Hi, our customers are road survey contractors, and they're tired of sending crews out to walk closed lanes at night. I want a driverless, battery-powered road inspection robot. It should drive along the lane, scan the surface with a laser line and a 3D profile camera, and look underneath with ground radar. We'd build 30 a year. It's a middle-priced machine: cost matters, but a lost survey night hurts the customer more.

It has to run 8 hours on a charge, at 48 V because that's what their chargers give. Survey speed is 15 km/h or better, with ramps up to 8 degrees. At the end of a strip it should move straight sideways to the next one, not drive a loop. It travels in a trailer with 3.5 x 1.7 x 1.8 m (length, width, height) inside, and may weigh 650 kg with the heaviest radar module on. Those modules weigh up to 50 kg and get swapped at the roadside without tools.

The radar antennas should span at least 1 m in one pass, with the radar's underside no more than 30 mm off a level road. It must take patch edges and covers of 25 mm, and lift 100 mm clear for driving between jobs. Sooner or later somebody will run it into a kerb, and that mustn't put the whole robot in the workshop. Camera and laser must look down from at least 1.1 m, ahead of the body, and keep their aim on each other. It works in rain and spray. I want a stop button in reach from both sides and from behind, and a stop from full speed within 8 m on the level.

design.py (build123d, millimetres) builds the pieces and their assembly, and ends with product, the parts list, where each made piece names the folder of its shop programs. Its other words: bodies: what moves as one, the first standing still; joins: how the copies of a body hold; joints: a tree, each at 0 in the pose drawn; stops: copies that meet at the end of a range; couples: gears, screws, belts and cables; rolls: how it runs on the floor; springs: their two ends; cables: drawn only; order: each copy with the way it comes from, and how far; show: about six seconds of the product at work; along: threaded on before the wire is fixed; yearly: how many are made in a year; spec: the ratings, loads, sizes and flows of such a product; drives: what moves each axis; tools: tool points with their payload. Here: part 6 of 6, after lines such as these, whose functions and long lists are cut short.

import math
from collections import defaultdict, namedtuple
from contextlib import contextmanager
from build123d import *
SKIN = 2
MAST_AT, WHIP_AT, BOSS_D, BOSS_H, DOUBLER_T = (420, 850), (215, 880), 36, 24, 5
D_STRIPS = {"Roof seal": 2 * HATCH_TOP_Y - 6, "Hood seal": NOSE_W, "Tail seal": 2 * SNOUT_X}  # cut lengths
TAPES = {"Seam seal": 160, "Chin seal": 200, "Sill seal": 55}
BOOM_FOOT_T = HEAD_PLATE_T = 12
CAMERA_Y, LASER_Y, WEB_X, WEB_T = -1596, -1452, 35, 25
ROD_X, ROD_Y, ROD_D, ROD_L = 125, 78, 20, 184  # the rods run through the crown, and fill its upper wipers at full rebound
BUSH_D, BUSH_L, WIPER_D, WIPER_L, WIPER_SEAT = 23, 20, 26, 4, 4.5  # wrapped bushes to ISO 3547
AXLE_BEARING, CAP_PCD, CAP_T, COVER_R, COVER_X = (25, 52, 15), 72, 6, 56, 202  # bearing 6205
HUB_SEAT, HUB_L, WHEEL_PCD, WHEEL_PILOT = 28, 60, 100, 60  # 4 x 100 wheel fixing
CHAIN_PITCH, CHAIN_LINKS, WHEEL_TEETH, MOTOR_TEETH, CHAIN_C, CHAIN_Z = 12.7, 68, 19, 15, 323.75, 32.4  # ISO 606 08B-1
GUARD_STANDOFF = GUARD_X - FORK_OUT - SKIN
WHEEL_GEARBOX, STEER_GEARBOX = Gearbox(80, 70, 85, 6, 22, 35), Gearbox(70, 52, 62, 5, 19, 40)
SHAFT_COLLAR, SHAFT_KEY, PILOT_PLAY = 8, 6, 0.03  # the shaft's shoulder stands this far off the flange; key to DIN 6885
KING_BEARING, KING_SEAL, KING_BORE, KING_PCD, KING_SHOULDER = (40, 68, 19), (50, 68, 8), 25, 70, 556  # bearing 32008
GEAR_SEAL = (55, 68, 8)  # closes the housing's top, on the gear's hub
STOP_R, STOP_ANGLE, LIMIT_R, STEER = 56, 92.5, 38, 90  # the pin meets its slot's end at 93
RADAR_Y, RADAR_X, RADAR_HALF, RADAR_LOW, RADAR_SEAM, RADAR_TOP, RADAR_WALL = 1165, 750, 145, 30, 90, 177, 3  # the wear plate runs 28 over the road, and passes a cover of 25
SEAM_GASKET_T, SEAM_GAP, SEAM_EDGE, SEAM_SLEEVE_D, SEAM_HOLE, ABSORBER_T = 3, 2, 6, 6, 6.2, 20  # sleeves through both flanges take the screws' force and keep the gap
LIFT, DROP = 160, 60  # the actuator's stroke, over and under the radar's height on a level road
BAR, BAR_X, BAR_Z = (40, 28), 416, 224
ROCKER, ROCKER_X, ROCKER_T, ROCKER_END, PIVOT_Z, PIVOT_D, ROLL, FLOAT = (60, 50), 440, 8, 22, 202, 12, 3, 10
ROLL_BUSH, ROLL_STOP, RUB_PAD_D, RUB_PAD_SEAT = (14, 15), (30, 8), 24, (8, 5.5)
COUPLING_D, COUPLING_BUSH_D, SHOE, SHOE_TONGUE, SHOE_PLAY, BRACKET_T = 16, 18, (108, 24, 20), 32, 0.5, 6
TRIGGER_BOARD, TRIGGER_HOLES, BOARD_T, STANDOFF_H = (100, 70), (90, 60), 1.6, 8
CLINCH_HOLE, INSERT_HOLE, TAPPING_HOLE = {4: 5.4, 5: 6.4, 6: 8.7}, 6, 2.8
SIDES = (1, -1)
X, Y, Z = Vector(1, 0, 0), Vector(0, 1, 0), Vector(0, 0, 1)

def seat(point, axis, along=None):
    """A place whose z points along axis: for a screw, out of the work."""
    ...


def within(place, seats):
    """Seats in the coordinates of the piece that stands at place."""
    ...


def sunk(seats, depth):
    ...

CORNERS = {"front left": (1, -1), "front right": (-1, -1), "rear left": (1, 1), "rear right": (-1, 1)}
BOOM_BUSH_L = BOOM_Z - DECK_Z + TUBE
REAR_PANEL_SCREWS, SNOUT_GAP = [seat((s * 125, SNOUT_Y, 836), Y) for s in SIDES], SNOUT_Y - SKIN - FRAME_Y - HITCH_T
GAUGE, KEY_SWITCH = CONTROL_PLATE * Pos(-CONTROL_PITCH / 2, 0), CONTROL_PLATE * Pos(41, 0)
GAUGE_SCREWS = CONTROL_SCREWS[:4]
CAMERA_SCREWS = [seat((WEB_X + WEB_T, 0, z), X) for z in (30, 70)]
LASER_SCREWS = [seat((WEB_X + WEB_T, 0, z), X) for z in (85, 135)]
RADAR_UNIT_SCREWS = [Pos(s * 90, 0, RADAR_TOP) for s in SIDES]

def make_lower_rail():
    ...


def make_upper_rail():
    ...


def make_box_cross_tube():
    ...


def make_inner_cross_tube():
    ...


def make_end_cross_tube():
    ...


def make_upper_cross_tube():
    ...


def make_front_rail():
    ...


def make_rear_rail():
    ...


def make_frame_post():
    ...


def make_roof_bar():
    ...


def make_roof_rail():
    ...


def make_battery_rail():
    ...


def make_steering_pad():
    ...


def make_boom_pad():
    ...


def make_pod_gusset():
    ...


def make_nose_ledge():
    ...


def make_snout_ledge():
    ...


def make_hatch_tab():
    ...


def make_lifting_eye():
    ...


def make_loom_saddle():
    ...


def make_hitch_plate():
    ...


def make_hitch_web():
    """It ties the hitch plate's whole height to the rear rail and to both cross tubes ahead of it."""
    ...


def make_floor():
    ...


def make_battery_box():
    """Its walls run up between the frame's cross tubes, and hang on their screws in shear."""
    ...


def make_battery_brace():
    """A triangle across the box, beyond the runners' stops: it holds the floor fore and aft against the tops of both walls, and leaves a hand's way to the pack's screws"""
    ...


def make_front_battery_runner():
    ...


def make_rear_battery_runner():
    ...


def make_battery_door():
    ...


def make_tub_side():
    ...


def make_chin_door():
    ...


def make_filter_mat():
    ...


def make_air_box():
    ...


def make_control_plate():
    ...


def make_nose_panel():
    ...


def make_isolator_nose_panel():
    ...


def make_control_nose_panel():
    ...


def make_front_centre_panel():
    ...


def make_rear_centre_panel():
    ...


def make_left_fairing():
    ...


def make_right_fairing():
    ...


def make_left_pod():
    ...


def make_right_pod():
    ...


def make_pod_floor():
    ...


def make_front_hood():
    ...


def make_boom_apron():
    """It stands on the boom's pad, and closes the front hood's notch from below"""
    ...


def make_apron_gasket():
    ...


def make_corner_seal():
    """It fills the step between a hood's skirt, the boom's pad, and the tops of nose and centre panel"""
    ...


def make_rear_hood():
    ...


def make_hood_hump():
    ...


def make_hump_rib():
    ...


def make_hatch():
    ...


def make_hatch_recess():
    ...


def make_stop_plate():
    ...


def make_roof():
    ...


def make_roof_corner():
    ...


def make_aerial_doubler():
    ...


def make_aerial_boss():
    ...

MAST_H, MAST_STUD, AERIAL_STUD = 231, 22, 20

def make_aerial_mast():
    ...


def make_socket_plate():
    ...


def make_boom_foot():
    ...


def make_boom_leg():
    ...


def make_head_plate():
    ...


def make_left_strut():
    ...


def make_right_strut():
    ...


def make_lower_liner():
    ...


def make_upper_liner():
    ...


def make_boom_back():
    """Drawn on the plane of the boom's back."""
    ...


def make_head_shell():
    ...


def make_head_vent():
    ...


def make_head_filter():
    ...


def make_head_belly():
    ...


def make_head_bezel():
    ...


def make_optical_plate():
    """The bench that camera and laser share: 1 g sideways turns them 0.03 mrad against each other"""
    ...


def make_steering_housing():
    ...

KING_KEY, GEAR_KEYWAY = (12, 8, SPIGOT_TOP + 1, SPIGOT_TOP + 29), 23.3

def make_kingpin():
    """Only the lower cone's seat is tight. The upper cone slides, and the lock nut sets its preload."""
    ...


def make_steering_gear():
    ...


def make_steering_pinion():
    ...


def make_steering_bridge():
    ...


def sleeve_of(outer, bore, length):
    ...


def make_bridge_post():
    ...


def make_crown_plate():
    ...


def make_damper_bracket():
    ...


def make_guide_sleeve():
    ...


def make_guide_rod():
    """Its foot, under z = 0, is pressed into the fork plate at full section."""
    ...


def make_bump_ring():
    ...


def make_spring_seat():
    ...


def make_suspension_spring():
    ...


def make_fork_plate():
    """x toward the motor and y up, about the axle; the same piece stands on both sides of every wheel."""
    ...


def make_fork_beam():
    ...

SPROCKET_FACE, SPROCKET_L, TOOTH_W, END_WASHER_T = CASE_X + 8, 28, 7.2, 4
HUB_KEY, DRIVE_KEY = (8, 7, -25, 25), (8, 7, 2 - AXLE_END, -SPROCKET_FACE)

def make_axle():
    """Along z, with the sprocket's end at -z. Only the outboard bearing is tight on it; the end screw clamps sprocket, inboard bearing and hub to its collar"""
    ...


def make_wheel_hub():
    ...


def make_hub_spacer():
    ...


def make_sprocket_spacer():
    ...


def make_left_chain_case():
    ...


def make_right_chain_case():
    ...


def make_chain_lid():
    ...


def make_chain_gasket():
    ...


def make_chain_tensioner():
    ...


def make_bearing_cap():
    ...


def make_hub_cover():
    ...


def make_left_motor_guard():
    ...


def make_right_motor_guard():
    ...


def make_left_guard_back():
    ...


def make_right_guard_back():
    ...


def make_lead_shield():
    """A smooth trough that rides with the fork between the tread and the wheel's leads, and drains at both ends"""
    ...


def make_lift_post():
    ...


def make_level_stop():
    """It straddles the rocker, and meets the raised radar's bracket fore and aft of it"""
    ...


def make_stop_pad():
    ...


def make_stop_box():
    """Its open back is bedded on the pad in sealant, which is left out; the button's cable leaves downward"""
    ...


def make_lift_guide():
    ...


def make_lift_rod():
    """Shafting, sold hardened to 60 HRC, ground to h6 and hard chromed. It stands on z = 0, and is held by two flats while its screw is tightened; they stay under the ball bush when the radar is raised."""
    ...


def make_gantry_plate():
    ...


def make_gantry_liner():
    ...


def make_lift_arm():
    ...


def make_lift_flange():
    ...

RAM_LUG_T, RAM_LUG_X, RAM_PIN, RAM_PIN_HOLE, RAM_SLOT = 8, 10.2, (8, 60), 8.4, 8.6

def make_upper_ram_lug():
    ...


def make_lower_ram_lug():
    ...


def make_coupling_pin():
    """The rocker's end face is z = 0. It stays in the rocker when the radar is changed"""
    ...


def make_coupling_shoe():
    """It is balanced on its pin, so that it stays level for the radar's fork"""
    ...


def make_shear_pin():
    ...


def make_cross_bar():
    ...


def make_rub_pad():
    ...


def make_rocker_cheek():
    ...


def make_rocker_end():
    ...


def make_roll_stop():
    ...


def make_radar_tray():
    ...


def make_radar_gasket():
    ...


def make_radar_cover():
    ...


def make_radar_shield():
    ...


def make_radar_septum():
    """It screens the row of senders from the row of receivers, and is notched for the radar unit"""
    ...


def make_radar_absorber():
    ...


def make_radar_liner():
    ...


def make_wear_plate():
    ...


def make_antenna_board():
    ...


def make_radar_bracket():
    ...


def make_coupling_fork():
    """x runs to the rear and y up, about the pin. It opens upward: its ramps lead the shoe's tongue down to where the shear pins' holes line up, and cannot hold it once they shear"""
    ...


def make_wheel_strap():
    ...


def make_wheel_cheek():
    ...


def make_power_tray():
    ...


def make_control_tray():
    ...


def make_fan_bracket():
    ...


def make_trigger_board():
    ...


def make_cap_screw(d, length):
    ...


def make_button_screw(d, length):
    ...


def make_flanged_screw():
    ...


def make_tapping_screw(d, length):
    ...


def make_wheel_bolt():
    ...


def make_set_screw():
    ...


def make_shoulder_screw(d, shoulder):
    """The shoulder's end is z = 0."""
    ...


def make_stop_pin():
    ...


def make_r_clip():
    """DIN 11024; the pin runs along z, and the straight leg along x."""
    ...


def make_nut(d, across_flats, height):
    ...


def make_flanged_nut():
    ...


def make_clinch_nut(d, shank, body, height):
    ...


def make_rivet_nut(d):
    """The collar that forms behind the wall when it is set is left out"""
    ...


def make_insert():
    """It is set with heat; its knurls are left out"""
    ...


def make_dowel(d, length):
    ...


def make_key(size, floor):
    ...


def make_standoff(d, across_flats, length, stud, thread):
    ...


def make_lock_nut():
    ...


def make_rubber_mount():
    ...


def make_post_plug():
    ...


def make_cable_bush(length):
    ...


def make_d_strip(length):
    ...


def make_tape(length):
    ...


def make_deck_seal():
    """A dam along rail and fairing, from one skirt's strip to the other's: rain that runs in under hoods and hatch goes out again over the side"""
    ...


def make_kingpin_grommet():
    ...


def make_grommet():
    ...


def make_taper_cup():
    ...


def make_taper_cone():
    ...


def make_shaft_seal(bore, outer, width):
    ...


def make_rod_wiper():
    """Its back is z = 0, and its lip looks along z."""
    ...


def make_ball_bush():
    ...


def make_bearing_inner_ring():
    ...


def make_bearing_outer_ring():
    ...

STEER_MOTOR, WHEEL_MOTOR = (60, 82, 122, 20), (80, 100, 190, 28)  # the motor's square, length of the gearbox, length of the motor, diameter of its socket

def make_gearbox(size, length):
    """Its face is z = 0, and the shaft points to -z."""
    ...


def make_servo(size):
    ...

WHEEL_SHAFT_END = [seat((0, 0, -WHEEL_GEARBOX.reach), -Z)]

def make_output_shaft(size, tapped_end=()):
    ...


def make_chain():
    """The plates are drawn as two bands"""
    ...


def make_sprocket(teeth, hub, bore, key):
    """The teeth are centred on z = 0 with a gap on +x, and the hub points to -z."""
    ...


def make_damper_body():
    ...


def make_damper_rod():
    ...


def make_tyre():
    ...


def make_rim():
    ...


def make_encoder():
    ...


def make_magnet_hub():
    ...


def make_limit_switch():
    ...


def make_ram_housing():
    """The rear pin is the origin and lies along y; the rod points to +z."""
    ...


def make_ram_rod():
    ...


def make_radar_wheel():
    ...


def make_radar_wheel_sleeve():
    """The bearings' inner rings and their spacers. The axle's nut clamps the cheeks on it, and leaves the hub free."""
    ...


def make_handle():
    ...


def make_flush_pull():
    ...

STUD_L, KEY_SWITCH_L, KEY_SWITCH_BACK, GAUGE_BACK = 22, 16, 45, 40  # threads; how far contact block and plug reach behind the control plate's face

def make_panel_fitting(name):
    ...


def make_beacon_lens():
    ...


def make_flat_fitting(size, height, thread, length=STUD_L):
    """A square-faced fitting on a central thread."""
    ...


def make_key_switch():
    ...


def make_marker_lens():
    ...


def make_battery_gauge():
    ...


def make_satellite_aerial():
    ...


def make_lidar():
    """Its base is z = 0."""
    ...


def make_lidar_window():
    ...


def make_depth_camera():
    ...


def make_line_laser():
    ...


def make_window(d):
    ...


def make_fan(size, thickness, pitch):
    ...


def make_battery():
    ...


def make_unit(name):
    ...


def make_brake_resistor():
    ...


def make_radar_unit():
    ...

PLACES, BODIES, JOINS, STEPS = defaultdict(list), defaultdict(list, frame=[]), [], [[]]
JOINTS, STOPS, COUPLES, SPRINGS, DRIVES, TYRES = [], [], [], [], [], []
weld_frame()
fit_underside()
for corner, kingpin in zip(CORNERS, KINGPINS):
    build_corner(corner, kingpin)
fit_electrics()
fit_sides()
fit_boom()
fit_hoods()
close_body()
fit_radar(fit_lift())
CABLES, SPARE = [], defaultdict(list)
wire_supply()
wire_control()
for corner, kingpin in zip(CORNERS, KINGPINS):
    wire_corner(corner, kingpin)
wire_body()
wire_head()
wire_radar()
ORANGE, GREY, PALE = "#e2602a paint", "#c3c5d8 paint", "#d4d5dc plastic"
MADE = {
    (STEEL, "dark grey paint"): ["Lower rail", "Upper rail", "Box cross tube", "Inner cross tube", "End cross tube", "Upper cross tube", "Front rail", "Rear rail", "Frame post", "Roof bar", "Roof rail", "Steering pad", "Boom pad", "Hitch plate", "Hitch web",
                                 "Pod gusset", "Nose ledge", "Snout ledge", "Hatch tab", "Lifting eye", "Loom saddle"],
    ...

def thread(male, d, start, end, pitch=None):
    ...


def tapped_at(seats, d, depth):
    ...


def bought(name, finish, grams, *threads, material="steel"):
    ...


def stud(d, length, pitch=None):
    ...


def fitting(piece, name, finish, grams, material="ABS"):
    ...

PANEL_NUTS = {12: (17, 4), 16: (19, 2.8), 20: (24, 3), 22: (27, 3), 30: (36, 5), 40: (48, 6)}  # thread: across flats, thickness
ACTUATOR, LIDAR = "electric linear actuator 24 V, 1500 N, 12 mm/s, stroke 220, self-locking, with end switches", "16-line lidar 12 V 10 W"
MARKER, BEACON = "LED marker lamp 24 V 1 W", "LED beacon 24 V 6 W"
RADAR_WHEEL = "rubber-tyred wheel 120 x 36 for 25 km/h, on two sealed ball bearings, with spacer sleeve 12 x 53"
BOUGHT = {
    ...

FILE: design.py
    "Radar wheel": bought(RADAR_WHEEL, "black plastic", 350, material="PA6"),
    "Radar wheel sleeve": bought(RADAR_WHEEL, "zinc steel", 60),
    "Handle": bought("bridge handle, 160 between holes", "black plastic", 110, material="PA6-GF30"),
    "Flush pull": bought("snap-in flush pull 124 x 36", "#c8c8d0 plastic", 14, material="PA6"),
    "Stop button": fitting("Stop button", "one-piece emergency stop switch D22, low mushroom head 40, two NC contacts", "red plastic", 55),
    "Isolator": fitting("Isolator", "panel-mounted battery isolator switch 60 V 275 A, IP67, with a lockable knob", "red plastic", 260, "PA6"),
    "Hatch lamp": fitting("Hatch lamp", "LED signal lamp 22 mm, 24 V", "#fff4dc plastic", 25),
    "Surround camera": fitting("Surround camera", "flush wide-angle camera 12 V 1 W", "#30343c plastic", 20),
    "Beacon base": fitting("Beacon base", BEACON, "white plastic", 180),
    "Beacon lens": bought(BEACON, "#ffc060 plastic", 70, material="PC"),
    "Rod aerial": fitting("Rod aerial", "glass-fibre 4G aerial 300 long", PALE, 130),
    "Whip aerial": fitting("Whip aerial", "UHF whip aerial 625 long", "stainless steel", 110, "stainless steel"),
    "Panel socket": fitting("Panel socket", "keyed circular socket M20 with its plug, IP67", "black plastic", 40),
    "Range sensor": fitting("Range sensor", "ultrasonic range sensor M30, 0.35 to 4 m, 24 V 1 W, IP67", "black plastic", 150, "PBT-GF30"),
    "Aerial feed-through": fitting("Aerial feed-through", "TNC bulkhead feed-through with the lead's plug, IP67", "nickel", 35, "brass"),
    "Marker lamp": bought(MARKER, "chrome", 30, stud(12, STUD_L), material="ABS"),
    "Marker lens": bought(MARKER, "#fff3b8 plastic", 15, material="PC"),
    "Key switch": bought("key switch 16 mm with square bezel, 24 V, IP67, with potted lead", "#b8bcd0 plastic", 45, stud(16, KEY_SWITCH_L), material="zinc"),
    "Charge inlet": bought("charging inlet 58 V 50 A under a sprung flap", "#dc5c28 plastic", 160, stud(40, STUD_L), material="PA6"),
    "Battery gauge": bought("battery gauge 48 V", "black plastic", 40, *tapped_at(sunk(within(GAUGE, GAUGE_SCREWS), 2 * SKIN), 3, 9), material="ABS"),
    "Satellite aerial": bought("multi-band GNSS survey aerial, 5/8-11 UNC, with TNC socket", PALE, 420, thread(False, 15.875, (0, 0, 0), (0, 0, AERIAL_STUD + 2), 2.309), material="ASA"),
    "Lidar": bought(LIDAR, "aluminium", 760, *tapped_at([seat((0, s * 30, 0), -Z) for s in SIDES], 5, 10), material="aluminium"),
    "Lidar window": bought(LIDAR, "#2a6cb4 plastic", 80, material="PC"),
    "Depth camera": bought("3D profile camera 24 V 12 W with lens and band filter", "black paint", 750, *tapped_at(sunk(CAMERA_SCREWS, WEB_T), 5, 12), material="aluminium"),
    "Line laser": bought("line laser 808 nm, 24 V 30 W", "black paint", 950, *tapped_at(sunk(LASER_SCREWS, WEB_T), 5, 12), material="aluminium"),
    "Laser window": bought("coated glass window 50 x 2", "#202028 plastic", 10, material="glass"),
    "Camera window": bought("coated glass window 62 x 2", "#202028 plastic", 15, material="glass"),
    "Head fan": bought("fan 60 x 15, 24 V 2 W", "black plastic", 40, material="PBT-GF30"),
    "Tray fan": bought("fan 80 x 25, 24 V 4 W", "black plastic", 90, material="PBT-GF30"),
    "Intake fan": bought("splash-proof fan 80 x 25, IP55, 24 V 5 W", "black plastic", 100, material="PBT-GF30"),
    "Battery": bought("sealed LiFePO4 battery 48 V 200 Ah, 250 A, 450 A for 10 s, IP67, with handles, BMS protection and thermistors", "#2f4f7f paint", 88000),
    "Brake resistor": bought("aluminium-housed braking resistor 0.5 ohm, 25 kJ in 5 s, with thermal switch", "aluminium", 1400, material="aluminium"),
    "Radar unit": bought("8-channel impulse radar transceiver 24 V 25 W", "aluminium", 1500, *tapped_at(sunk(RADAR_UNIT_SCREWS, RADAR_TOP), 5, 12), material="aluminium"),
}
PLANNED = {  # where two made pieces screw together, or a thread is not a coarse one
    "Aerial mast": [thread(True, 16, (0, 0, -4), (0, 0, -MAST_STUD)), thread(True, 15.875, (0, 0, MAST_H + 4), (0, 0, MAST_H + AERIAL_STUD), 2.309)],
    "Aerial boss": tapped_at([Pos(0, 0, BOSS_H)], 16, BOSS_H - 3),
}
PIECES = {piece: {"folder": piece.lower().replace(" ", "_"), "material": material, "finish": finish, **({"threads": PLANNED[piece]} if piece in PLANNED else {})}
          for (material, finish), pieces in MADE.items() for piece in pieces} | BOUGHT


def copies(piece, shape):
    return [place * shape for place in PLACES[piece]]


if __name__ == "__main__":
    assembly = Compound(children=[
        *copies("Lower rail", make_lower_rail()),  # Lower rail
        *copies("Box cross tube", make_box_cross_tube()),  # Box cross tube
        *copies("Inner cross tube", make_inner_cross_tube()),  # Inner cross tube
        *copies("End cross tube", make_end_cross_tube()),  # End cross tube
        *copies("Steering pad", make_steering_pad()),  # Steering pad
        *copies("Frame post", make_frame_post()),  # Frame post
        *copies("Upper rail", make_upper_rail()),  # Upper rail
        *copies("Upper cross tube", make_upper_cross_tube()),  # Upper cross tube
        *copies("Front rail", make_front_rail()),  # Front rail
        *copies("Rear rail", make_rear_rail()),  # Rear rail
        *copies("Roof bar", make_roof_bar()),  # Roof bar
        *copies("Roof rail", make_roof_rail()),  # Roof rail
        *copies("Boom pad", make_boom_pad()),  # Boom pad
        *copies("Hitch plate", make_hitch_plate()),  # Hitch plate
        *copies("Hitch web", make_hitch_web()),  # Hitch web
        *copies("Pod gusset", make_pod_gusset()),  # Pod gusset
        *copies("Nose ledge", make_nose_ledge()),  # Nose ledge
        *copies("Snout ledge", make_snout_ledge()),  # Snout ledge
        *copies("Hatch tab", make_hatch_tab()),  # Hatch tab
        *copies("Lifting eye", make_lifting_eye()),  # Lifting eye
        *copies("Loom saddle", make_loom_saddle()),  # Loom saddle
        *copies("Rivet nut M5", make_rivet_nut(5)),  # Rivet nut M5
        *copies("Rivet nut M6", make_rivet_nut(6)),  # Rivet nut M6
        *copies("Battery box", make_battery_box()),  # Battery box
        *copies("Battery brace", make_battery_brace()),  # Battery brace
        *copies("Battery rail", make_battery_rail()),  # Battery rail
        *copies("Rear battery runner", make_rear_battery_runner()),  # Rear battery runner
        *copies("Front battery runner", make_front_battery_runner()),  # Front battery runner
        *copies("Button screw M6x20", make_button_screw(6, 20)),  # Button screw M6x20
        *copies("Clinch nut M5", make_clinch_nut(5, CLINCH_HOLE[5], 8.7, 2)),  # Clinch nut M5
        *copies("Cap screw M6x16", make_cap_screw(6, 16)),  # Cap screw M6x16
        *copies("Floor", make_floor()),  # Floor
        *copies("Button screw M5x16", make_button_screw(5, 16)),  # Button screw M5x16
        *copies("Steering housing", make_steering_housing()),  # Steering housing
        *copies("Taper bearing cup", make_taper_cup()),  # Taper bearing cup
        *copies("Taper bearing cone", make_taper_cone()),  # Taper bearing cone
        *copies("Shaft seal", make_shaft_seal(*KING_SEAL)),  # Shaft seal
        *copies("Gear seal", make_shaft_seal(*GEAR_SEAL)),  # Gear seal
        *copies("Cap screw M8x25", make_cap_screw(8, 25)),  # Cap screw M8x25
        *copies("Axle", make_axle()),  # Axle
        *copies("Hub key", make_key(HUB_KEY, HUB_SEAT / 2 - 4)),  # Hub key
        *copies("Wheel hub", make_wheel_hub()),  # Wheel hub
        *copies("Rim", make_rim()),  # Rim
        *copies("Tyre", make_tyre()),  # Tyre
        *copies("Wheel bolt", make_wheel_bolt()),  # Wheel bolt
        *copies("Hub spacer", make_hub_spacer()),  # Hub spacer
        *copies("Bearing inner ring", make_bearing_inner_ring()),  # Bearing inner ring
        *copies("Bearing outer ring", make_bearing_outer_ring()),  # Bearing outer ring
        *copies("Fork plate", make_fork_plate()),  # Fork plate
        *copies("Fork beam", make_fork_beam()),  # Fork beam
        *copies("Cap screw M8x45", make_cap_screw(8, 45)),  # Cap screw M8x45
        *copies("Left chain case", make_left_chain_case()),  # Left chain case
        *copies("Wheel gearbox", make_gearbox(WHEEL_GEARBOX, WHEEL_MOTOR[1])),  # Wheel gearbox
        *copies("Wheel servo", make_servo(WHEEL_MOTOR)),  # Wheel servo
        *copies("Wheel gearbox shaft", make_output_shaft(WHEEL_GEARBOX, WHEEL_SHAFT_END)),  # Wheel gearbox shaft
        *copies("Cap screw M6x30", make_cap_screw(6, 30)),  # Cap screw M6x30
        *copies("Sprocket spacer", make_sprocket_spacer()),  # Sprocket spacer
        *copies("Sprocket key", make_key(DRIVE_KEY, AXLE_BEARING[0] / 2 - 4)),  # Sprocket key
        *copies("Wheel sprocket", make_sprocket(WHEEL_TEETH, 60, AXLE_BEARING[0], 8)),  # Wheel sprocket
        *copies("Motor sprocket", make_sprocket(MOTOR_TEETH, 45, WHEEL_GEARBOX.shaft, SHAFT_KEY)),  # Motor sprocket
        *copies("End washer M8", sleeve_of(32, 8.4, END_WASHER_T)),  # End washer M8
        *copies("Button screw M8x20", make_button_screw(8, 20)),  # Button screw M8x20
        *copies("Chain", make_chain()),  # Chain
        *copies("Chain tensioner", make_chain_tensioner()),  # Chain tensioner
        *copies("Large washer M6", sleeve_of(18, 6.4, 1.6)),  # Large washer M6
        *copies("Button screw M6x45", make_button_screw(6, 45)),  # Button screw M6x45
        *copies("Chain gasket", make_chain_gasket()),  # Chain gasket
        *copies("Chain lid", make_chain_lid()),  # Chain lid
        *copies("Button screw M5x12", make_button_screw(5, 12)),  # Button screw M5x12
        *copies("Magnet hub", make_magnet_hub()),  # Magnet hub
        *copies("Bearing cap", make_bearing_cap()),  # Bearing cap
        *copies("Wheel encoder", make_encoder()),  # Wheel encoder
        *copies("Cap screw M6x20", make_cap_screw(6, 20)),  # Cap screw M6x20
        *copies("Hub cover", make_hub_cover()),  # Hub cover
        *copies("Cap screw M4x10", make_cap_screw(4, 10)),  # Cap screw M4x10
        *copies("Guide rod", make_guide_rod()),  # Guide rod
        *copies("Bump ring", make_bump_ring()),  # Bump ring
        *copies("Crown plate", make_crown_plate()),  # Crown plate
        *copies("Guide sleeve", make_guide_sleeve()),  # Guide sleeve
        *copies("Guide bush", sleeve_of(BUSH_D + 0.04, ROD_D + 0.04, BUSH_L)),  # Guide bush
        *copies("Rod wiper", make_rod_wiper()),  # Rod wiper
        *copies("Dowel 8x20", make_dowel(8, 20)),  # Dowel 8x20
        *copies("Kingpin", make_kingpin()),  # Kingpin
        *copies("Cap screw M8x30", make_cap_screw(8, 30)),  # Cap screw M8x30
        *copies("Kingpin grommet", make_kingpin_grommet()),  # Kingpin grommet
        *copies("Damper body", make_damper_body()),  # Damper body
        *copies("Damper rod", make_damper_rod()),  # Damper rod
        *copies("Suspension spring", make_suspension_spring()),  # Suspension spring
        *copies("Spring seat", make_spring_seat()),  # Spring seat
        *copies("Damper bracket", make_damper_bracket()),  # Damper bracket
        *copies("Cap screw M6x25", make_cap_screw(6, 25)),  # Cap screw M6x25
        *copies("Cap screw M8x35", make_cap_screw(8, 35)),  # Cap screw M8x35
        *copies("Guard standoff", make_standoff(6, 10, GUARD_STANDOFF, 12, 14)),  # Guard standoff
        *copies("Left motor guard", make_left_motor_guard()),  # Left motor guard
        *copies("Left guard back", make_left_guard_back()),  # Left guard back
        *copies("Lead shield", make_lead_shield()),  # Lead shield
        *copies("Grommet", make_grommet()),  # Grommet
        *copies("Button screw M6x12", make_button_screw(6, 12)),  # Button screw M6x12
        *copies("Kingpin key", make_key(KING_KEY, KING_BEARING[0] / 2 - 5)),  # Kingpin key
        *copies("Steering gear", make_steering_gear()),  # Steering gear
        *copies("Stop pin", make_stop_pin()),  # Stop pin
        *copies("Lock nut", make_lock_nut()),  # Lock nut
        *copies("Bridge post", make_bridge_post()),  # Bridge post
        *copies("Large washer M8", sleeve_of(24, 8.4, 2)),  # Large washer M8

        *copies("Steering bridge", make_steering_bridge()),  # Steering bridge
        *copies("Steering gearbox", make_gearbox(STEER_GEARBOX, STEER_MOTOR[1])),  # Steering gearbox
        *copies("Steering servo", make_servo(STEER_MOTOR)),  # Steering servo
        *copies("Steering gearbox shaft", make_output_shaft(STEER_GEARBOX)),  # Steering gearbox shaft
        *copies("Cap screw M5x16", make_cap_screw(5, 16)),  # Cap screw M5x16
        *copies("Steering pinion", make_steering_pinion()),  # Steering pinion
        *copies("Set screw", make_set_screw()),  # Set screw
        *copies("Limit switch", make_limit_switch()),  # Limit switch
        *copies("Right chain case", make_right_chain_case()),  # Right chain case
        *copies("Right motor guard", make_right_motor_guard()),  # Right motor guard
        *copies("Right guard back", make_right_guard_back()),  # Right guard back
        *copies("Battery", make_battery()),  # Battery
        *copies("Brake resistor", make_brake_resistor()),  # Brake resistor
        *copies("Rubber mount", make_rubber_mount()),  # Rubber mount
        *copies("Power tray", make_power_tray()),  # Power tray
        *copies("Fan bracket", make_fan_bracket()),  # Fan bracket
        *copies("Clinch nut M4", make_clinch_nut(4, CLINCH_HOLE[4], 7.9, 2)),  # Clinch nut M4
        *copies("Tray fan", make_fan(80, 25, 71.5)),  # Tray fan
        *copies("Cap screw M4x30", make_cap_screw(4, 30)),  # Cap screw M4x30
        *copies("Cap screw M4x8", make_cap_screw(4, 8)),  # Cap screw M4x8
        *copies("Wheel driver", make_unit("Wheel driver")),  # Wheel driver
        *copies("Steering driver", make_unit("Steering driver")),  # Steering driver
        *copies("Main fuse", make_unit("Main fuse")),  # Main fuse
        *copies("Contactor", make_unit("Contactor")),  # Contactor
        *copies("Bus bar", make_unit("Bus bar")),  # Bus bar
        *copies("Brake chopper", make_unit("Brake chopper")),  # Brake chopper
        *copies("Converter 24 V", make_unit("Converter 24 V")),  # Converter 24 V
        *copies("Converter 12 V", make_unit("Converter 12 V")),  # Converter 12 V
        *copies("Safety relay", make_unit("Safety relay")),  # Safety relay
        *copies("Lift driver", make_unit("Lift driver")),  # Lift driver
        *copies("Laser relay", make_unit("Laser relay")),  # Laser relay
        *copies("Cap screw M6x12", make_cap_screw(6, 12)),  # Cap screw M6x12
        *copies("Control tray", make_control_tray()),  # Control tray
        *copies("Navigation computer", make_unit("Navigation computer")),  # Navigation computer
        *copies("Recording computer", make_unit("Recording computer")),  # Recording computer
        *copies("Motion controller", make_unit("Motion controller")),  # Motion controller
        *copies("Router", make_unit("Router")),  # Router
        *copies("Satellite receiver", make_unit("Satellite receiver")),  # Satellite receiver
        *copies("Board standoff", make_standoff(3, 5.5, STANDOFF_H, 5, 6)),  # Board standoff
        *copies("Trigger board", make_trigger_board()),  # Trigger board
        *copies("Cap screw M3x6", make_cap_screw(3, 6)),  # Cap screw M3x6
        *copies("Tub side", make_tub_side()),  # Tub side
        *copies("Left pod", make_left_pod()),  # Left pod
        *copies("Insert M5", make_insert()),  # Insert M5
        *copies("Marker lamp", make_flat_fitting((74, 28), 12, 12)),  # Marker lamp
        *copies("Marker lens", make_marker_lens()),  # Marker lens
        *copies("Panel nut M12", make_nut(12, *PANEL_NUTS[12])),  # Panel nut M12
        *copies("Rod aerial", make_panel_fitting("Rod aerial")),  # Rod aerial
        *copies("Pod floor", make_pod_floor()),  # Pod floor
        *copies("Lidar", make_lidar()),  # Lidar
        *copies("Lidar window", make_lidar_window()),  # Lidar window
        *copies("Cap screw M5x10", make_cap_screw(5, 10)),  # Cap screw M5x10
        *copies("Tapping screw 3.5x13", make_tapping_screw(3.5, 13)),  # Tapping screw 3.5x13
        *copies("Battery door", make_battery_door()),  # Battery door
        *copies("Flush pull", make_flush_pull()),  # Flush pull
        *copies("Button screw M5x10", make_button_screw(5, 10)),  # Button screw M5x10
        *copies("Left fairing", make_left_fairing()),  # Left fairing
        *copies("Surround camera", make_panel_fitting("Surround camera")),  # Surround camera
        *copies("Panel nut M16", make_nut(16, *PANEL_NUTS[16])),  # Panel nut M16
        *copies("Right pod", make_right_pod()),  # Right pod
        *copies("Right fairing", make_right_fairing()),  # Right fairing
        *copies("Boom apron", make_boom_apron()),  # Boom apron
        *copies("Apron gasket", make_apron_gasket()),  # Apron gasket
        *copies("Front hood", make_front_hood()),  # Front hood
        *copies("Hood hump", make_hood_hump()),  # Hood hump
        *copies("Hump rib", make_hump_rib()),  # Hump rib
        *copies("Beacon base", make_panel_fitting("Beacon base")),  # Beacon base
        *copies("Beacon lens", make_beacon_lens()),  # Beacon lens
        *copies("Panel nut M20", make_nut(20, *PANEL_NUTS[20])),  # Panel nut M20
        *copies("Rear hood", make_rear_hood()),  # Rear hood
        *copies("Aerial doubler", make_aerial_doubler()),  # Aerial doubler
        *copies("Aerial boss", make_aerial_boss()),  # Aerial boss
        *copies("Socket plate", make_socket_plate()),  # Socket plate
        *copies("Panel socket", make_panel_fitting("Panel socket")),  # Panel socket
        *copies("Range sensor", make_panel_fitting("Range sensor")),  # Range sensor
        *copies("Panel nut M30", make_nut(30, *PANEL_NUTS[30])),  # Panel nut M30
        *copies("Aerial feed-through", make_panel_fitting("Aerial feed-through")),  # Aerial feed-through
        *copies("Aerial mast", make_aerial_mast()),  # Aerial mast
        *copies("Satellite aerial", make_satellite_aerial()),  # Satellite aerial
        *copies("Whip aerial", make_panel_fitting("Whip aerial")),  # Whip aerial
        *copies("Left strut", make_left_strut()),  # Left strut
        *copies("Right strut", make_right_strut()),  # Right strut
        *copies("Boom foot", make_boom_foot()),  # Boom foot
        *copies("Boom leg", make_boom_leg()),  # Boom leg
        *copies("Head plate", make_head_plate()),  # Head plate
        *copies("Head cable bush", make_cable_bush(HEAD_PLATE_T)),  # Head cable bush
        *copies("Lower liner", make_lower_liner()),  # Lower liner
        *copies("Upper liner", make_upper_liner()),  # Upper liner
        *copies("Boom back", make_boom_back()),  # Boom back
        *copies("Boom cable bush", make_cable_bush(BOOM_BUSH_L)),  # Boom cable bush
        *copies("Optical plate", make_optical_plate()),  # Optical plate
        *copies("Head fan", make_fan(60, 15, 50)),  # Head fan
        *copies("Cap screw M4x25", make_cap_screw(4, 25)),  # Cap screw M4x25
        *copies("Line laser", make_line_laser()),  # Line laser
        *copies("Cap screw M5x35", make_cap_screw(5, 35)),  # Cap screw M5x35
        *copies("Depth camera", make_depth_camera()),  # Depth camera
        *copies("Head shell", make_head_shell()),  # Head shell
        *copies("Head vent", make_head_vent()),  # Head vent
        *copies("Head filter", make_head_filter()),  # Head filter
        *copies("Cap screw M5x20", make_cap_screw(5, 20)),  # Cap screw M5x20
        *copies("Head belly", make_head_belly()),  # Head belly
        *copies("Laser window", make_window(50)),  # Laser window
        *copies("Head bezel", make_head_bezel()),  # Head bezel
        *copies("Camera window", make_window(62)),  # Camera window
        *copies("Panel standoff", make_standoff(5, 8, SNOUT_GAP, 8, 10)),  # Panel standoff
        *copies("Rail cable bush", make_cable_bush(8)),  # Rail cable bush
        *copies("Control nose panel", make_control_nose_panel()),  # Control nose panel
        *copies("Air box", make_air_box()),  # Air box
        *copies("Intake fan", make_fan(80, 25, 71.5)),  # Intake fan
        *copies("Tapping screw 3.5x38", make_tapping_screw(3.5, 38)),  # Tapping screw 3.5x38
        *copies("Chin door", make_chin_door()),  # Chin door
        *copies("Filter mat", make_filter_mat()),  # Filter mat
        *copies("Control plate", make_control_plate()),  # Control plate
        *copies("Battery gauge", make_battery_gauge()),  # Battery gauge
        *copies("Button screw M3x10", make_button_screw(3, 10)),  # Button screw M3x10
        *copies("Nut M3", make_nut(3, 5.5, 2.4)),  # Nut M3
        *copies("Key switch", make_key_switch()),  # Key switch
        *copies("Charge inlet", make_flat_fitting((106, 86), 2.5, 40)),  # Charge inlet
        *copies("Panel nut M40", make_nut(40, *PANEL_NUTS[40])),  # Panel nut M40
        *copies("Nose panel", make_nose_panel()),  # Nose panel
        *copies("Front centre panel", make_front_centre_panel()),  # Front centre panel
        *copies("Isolator nose panel", make_isolator_nose_panel()),  # Isolator nose panel
        *copies("Isolator", make_panel_fitting("Isolator")),  # Isolator
        *copies("Rear centre panel", make_rear_centre_panel()),  # Rear centre panel
        *copies("Button screw M4x8", make_button_screw(4, 8)),  # Button screw M4x8
        *copies("Hatch", make_hatch()),  # Hatch
        *copies("Hatch recess", make_hatch_recess()),  # Hatch recess
        *copies("Deck seal", make_deck_seal()),  # Deck seal
        *copies("Roof seal", make_d_strip(D_STRIPS["Roof seal"])),  # Roof seal
        *copies("Hood seal", make_d_strip(D_STRIPS["Hood seal"])),  # Hood seal
        *copies("Tail seal", make_d_strip(D_STRIPS["Tail seal"])),  # Tail seal
        *copies("Seam seal", make_tape(TAPES["Seam seal"])),  # Seam seal
        *copies("Chin seal", make_tape(TAPES["Chin seal"])),  # Chin seal
        *copies("Sill seal", make_tape(TAPES["Sill seal"])),  # Sill seal
        *copies("Corner seal", make_corner_seal()),  # Corner seal
        *copies("Stop plate", make_stop_plate()),  # Stop plate
        *copies("Stop button", make_panel_fitting("Stop button")),  # Stop button
        *copies("Panel nut M22", make_nut(22, *PANEL_NUTS[22])),  # Panel nut M22
        *copies("Hatch lamp", make_panel_fitting("Hatch lamp")),  # Hatch lamp
        *copies("Roof", make_roof()),  # Roof
        *copies("Roof corner", make_roof_corner()),  # Roof corner
        *copies("Gantry plate", make_gantry_plate()),  # Gantry plate
        *copies("Lift post", make_lift_post()),  # Lift post
        *copies("Upper ram lug", make_upper_ram_lug()),  # Upper ram lug
        *copies("Lift arm", make_lift_arm()),  # Lift arm
        *copies("Lift flange", make_lift_flange()),  # Lift flange
        *copies("Gantry liner", make_gantry_liner()),  # Gantry liner
        *copies("Level stop", make_level_stop()),  # Level stop
        *copies("Stop pad", make_stop_pad()),  # Stop pad
        *copies("Stop box", make_stop_box()),  # Stop box
        *copies("Lift guide", make_lift_guide()),  # Lift guide
        *copies("Ball bush", make_ball_bush()),  # Ball bush
        *copies("Large washer M4", sleeve_of(12, 4.3, 1)),  # Large washer M4
        *copies("Post plug", make_post_plug()),  # Post plug
        *copies("Cross bar", make_cross_bar()),  # Cross bar
        *copies("Lower ram lug", make_lower_ram_lug()),  # Lower ram lug
        *copies("Lift rod", make_lift_rod()),  # Lift rod
        *copies("Cap screw M12x40", make_cap_screw(12, 40)),  # Cap screw M12x40
        *copies("Roll bush", sleeve_of(ROLL_BUSH[0] + 0.04, PIVOT_D + 0.05, ROLL_BUSH[1])),  # Roll bush
        *copies("Rub pad", make_rub_pad()),  # Rub pad
        *copies("Rocker cheek", make_rocker_cheek()),  # Rocker cheek
        *copies("Rocker end", make_rocker_end()),  # Rocker end
        *copies("Roll stop", make_roll_stop()),  # Roll stop
        *copies("Coupling shoe", make_coupling_shoe()),  # Coupling shoe
        *copies("Coupling bush", sleeve_of(COUPLING_BUSH_D + 0.04, COUPLING_D + 0.05, SHOE[2])),  # Coupling bush
        *copies("Coupling pin", make_coupling_pin()),  # Coupling pin
        *copies("Roll pin", make_shoulder_screw(PIVOT_D, ROCKER[0])),  # Roll pin
        *copies("Lift actuator", make_ram_housing()),  # Lift actuator
        *copies("Lift actuator rod", make_ram_rod()),  # Lift actuator rod
        *copies("Cap screw M8x50", make_cap_screw(8, 50)),  # Cap screw M8x50
        *copies("Lock nut M8", make_nut(8, 13, 9.2)),  # Lock nut M8
        *copies("Ram spacer", sleeve_of(16, 8.2, 11)),  # Ram spacer
        *copies("Ram pin", make_shoulder_screw(*RAM_PIN)),  # Ram pin
        *copies("Lock nut M6", make_nut(6, 10, 7)),  # Lock nut M6
        *copies("Cap screw M10x30", make_cap_screw(10, 30)),  # Cap screw M10x30
        *copies("Radar tray", make_radar_tray()),  # Radar tray
        *copies("Wear plate", make_wear_plate()),  # Wear plate
        *copies("Radar liner", make_radar_liner()),  # Radar liner
        *copies("Antenna board", make_antenna_board()),  # Antenna board
        *copies("Radar absorber", make_radar_absorber()),  # Radar absorber
        *copies("Radar gasket", make_radar_gasket()),  # Radar gasket
        *copies("Radar shield", make_radar_shield()),  # Radar shield
        *copies("Radar septum", make_radar_septum()),  # Radar septum
        *copies("Clinch nut M6", make_clinch_nut(6, CLINCH_HOLE[6], 11, 4)),  # Clinch nut M6
        *copies("Radar cover", make_radar_cover()),  # Radar cover
        *copies("Radar unit", make_radar_unit()),  # Radar unit
        *copies("Seam sleeve", sleeve_of(SEAM_SLEEVE_D, 4.3, 2 * RADAR_WALL + SEAM_GAP)),  # Seam sleeve
        *copies("Seam screw", make_flanged_screw()),  # Seam screw
        *copies("Seam nut", make_flanged_nut()),  # Seam nut
        *copies("Radar bracket", make_radar_bracket()),  # Radar bracket
        *copies("Coupling fork", make_coupling_fork()),  # Coupling fork
        *copies("Button screw M6x16", make_button_screw(6, 16)),  # Button screw M6x16
        *copies("Wheel strap", make_wheel_strap()),  # Wheel strap
        *copies("Wheel cheek", make_wheel_cheek()),  # Wheel cheek
        *copies("Radar wheel", make_radar_wheel()),  # Radar wheel
        *copies("Radar wheel sleeve", make_radar_wheel_sleeve()),  # Radar wheel sleeve
        *copies("Radar wheel axle", make_shoulder_screw(12, 60)),  # Radar wheel axle
        *copies("Lock nut M10", make_nut(10, 16, 11)),  # Lock nut M10
        *copies("Handle", make_handle()),  # Handle
        *copies("Shear pin", make_shear_pin()),  # Shear pin
        *copies("R-clip", make_r_clip()),  # R-clip
    ])

product = {
    "name": "Road defect inspection robot",
    "yearly": 30,
    "pieces": PIECES,
    "bodies": BODIES,
    "joins": JOINS,
    "joints": sorted(JOINTS, key=lambda j: ("steering" not in j["name"], "suspension" not in j["name"], "radar" in j["name"] and "wheel" in j["name"])),
    "stops": STOPS,
    "couples": COUPLES,
    "springs": SPRINGS,
    "drives": DRIVES,
    "rolls": {"along": [0, -1, 0], "wheels": TYRES},
    "tools": [{"on": "Cross bar-1", "at": [0, RADAR_Y, BAR_Z], "payload_kg": 50}],
    # Rails. 48 V, 250 A: battery, main fuse, isolator, distribution block, by 13 mm cables of 50 mm2; the motion controller holds the drives' peaks to 450 A together, for 10 s.
    #   The contactor switches the drivers' section of the block, and the charge inlet feeds the other with 50 A.
    #   What a full or cold pack refuses in braking, the chopper on the drivers' section (10 mm, 25 mm2) burns in two resistors (12 mm, two cores of 10 mm2 and the thermal switch each):
    #   0.25 ohm at 59 V takes 236 A and 13.9 kW, against 13.1 kW from the wheels, and 8.3 kJ a stop. Its fault contact (4 mm) has the motion controller halt the robot on its brakes.
    #   24 V, 20 A: converter, enabled by the key switch; feeds computers, motion controller, trigger board, fans and radar, and through the safety relay the lift driver and the laser relay.
    #   12 V, 20 A: converter, enabled by the 24 V rail; feeds router, satellite receiver, and through the navigation computer the lidars and surround cameras. 5 V, 0.5 A and 3.3 V: trigger board.
    # Wheel motors (52 A, 96 A peak): one wheel driver each, fed by two 7 mm cores of 10 mm2. Three such cores, fine-stranded for torsion, and a 7 mm cable for brake and encoder go down the kingpin.
    # Steering motors (11 A, 30 A peak) with their encoders: one steering driver each, by an 8 mm hybrid cable; two limit switches each, 4 mm, to that driver.
    # Drivers: a 5 mm chain with CAN from the motion controller, the safety relay's stop and the brake release; 24 V on the rear socket between those of lift and radar opens the brakes of a dead robot.
    # Wheel encoders: 5 mm, up the kingpin to the trigger board. By 4 mm leads it fires depth camera, laser and radar, takes the satellite receiver's second pulse, and reports to the recording computer.
    # Laser: dark unless the motion controller closes the laser relay in its 6 mm feed, and the trigger board pulses it, which it does only while the wheels turn.
    # Lift actuator (24 V, 4 A): lift driver, 6 mm. Lamps, beacon and the battery's management: motion controller, 4 and 6 mm. Gauge: distribution block, 4 mm.
    # Stop buttons: 6 mm, two channels each, to the safety relay; the rear one's pass a socket in the hood, and open when it is unplugged. At once it cuts the feeds of lift and laser, and the drivers brake the wheels with the steering held;
    #   2 s later it drops the contactor. The spring brakes (91 N m a wheel, 0.35 g) close then, or at once where a driver trips or falls behind its ramp.
    # Tray and intake fans: 24 V converter, 3 mm. Head fan: the laser's fan output, 3 mm. Depth camera (7 mm) and radar (10 mm, through the rear socket): recording computer.
    # Lidars (7 mm) and surround cameras (5 mm): navigation computer. Rear range sensors (5 mm): motion controller, which reverses at a walk, and only while both see a free road.
    # Aerials: 5 mm coaxial to receiver, router and safety relay; a satellite aerial's lead is plugged in after it is screwed on. Bow-ties: 3 mm coaxial to the radar unit.
    # Each drawn cable holds all the cores of its unit. The plugs at their ends, the pull-apart coupling in the radar's cable (the robot stops when it opens),
    #   and the ties to the loom saddles, guard standoffs, masts and lift, are left out
    "cables": CABLES,
    "order": STEPS[0],
    "show": [
        {"light": True, "move": {"radar lift": -DROP, "radar rise": DROP}, "seconds": 0.5},
        {"move": {"roll": 700}, "seconds": 1.5, "steady": True},
        {"move": {"radar lift": 0, "radar rise": 0}, "seconds": 0.3},
        {"move": {"radar lift": LIFT}, "seconds": 0.8},
        {"move": {f"{corner} steering": STEER * i * j * -1 for corner, (i, j) in CORNERS.items()}, "seconds": 1.2},
        {"move": {f"{corner} steering": 0 for corner in CORNERS}, "seconds": 1},
        {"move": {"radar lift": 0}, "seconds": 0.8},
        {"move": {"roll": 0}, "seconds": 1.5, "steady": True},
    ],
    "spec": {"size": [1500, 3100, 1580], "grams": 470000, "volts": 48, "watts": 1150, "run_hours": 8,
             "loads": [{"joint": "front left wheel", "newton_metres": 120}, {"joint": "front left steering", "newton_metres": 180}, {"on": "Cross bar-1", "newtons": 500, "way": [0, 0, -1], "at": [0, RADAR_Y, BAR_Z]}]},
}
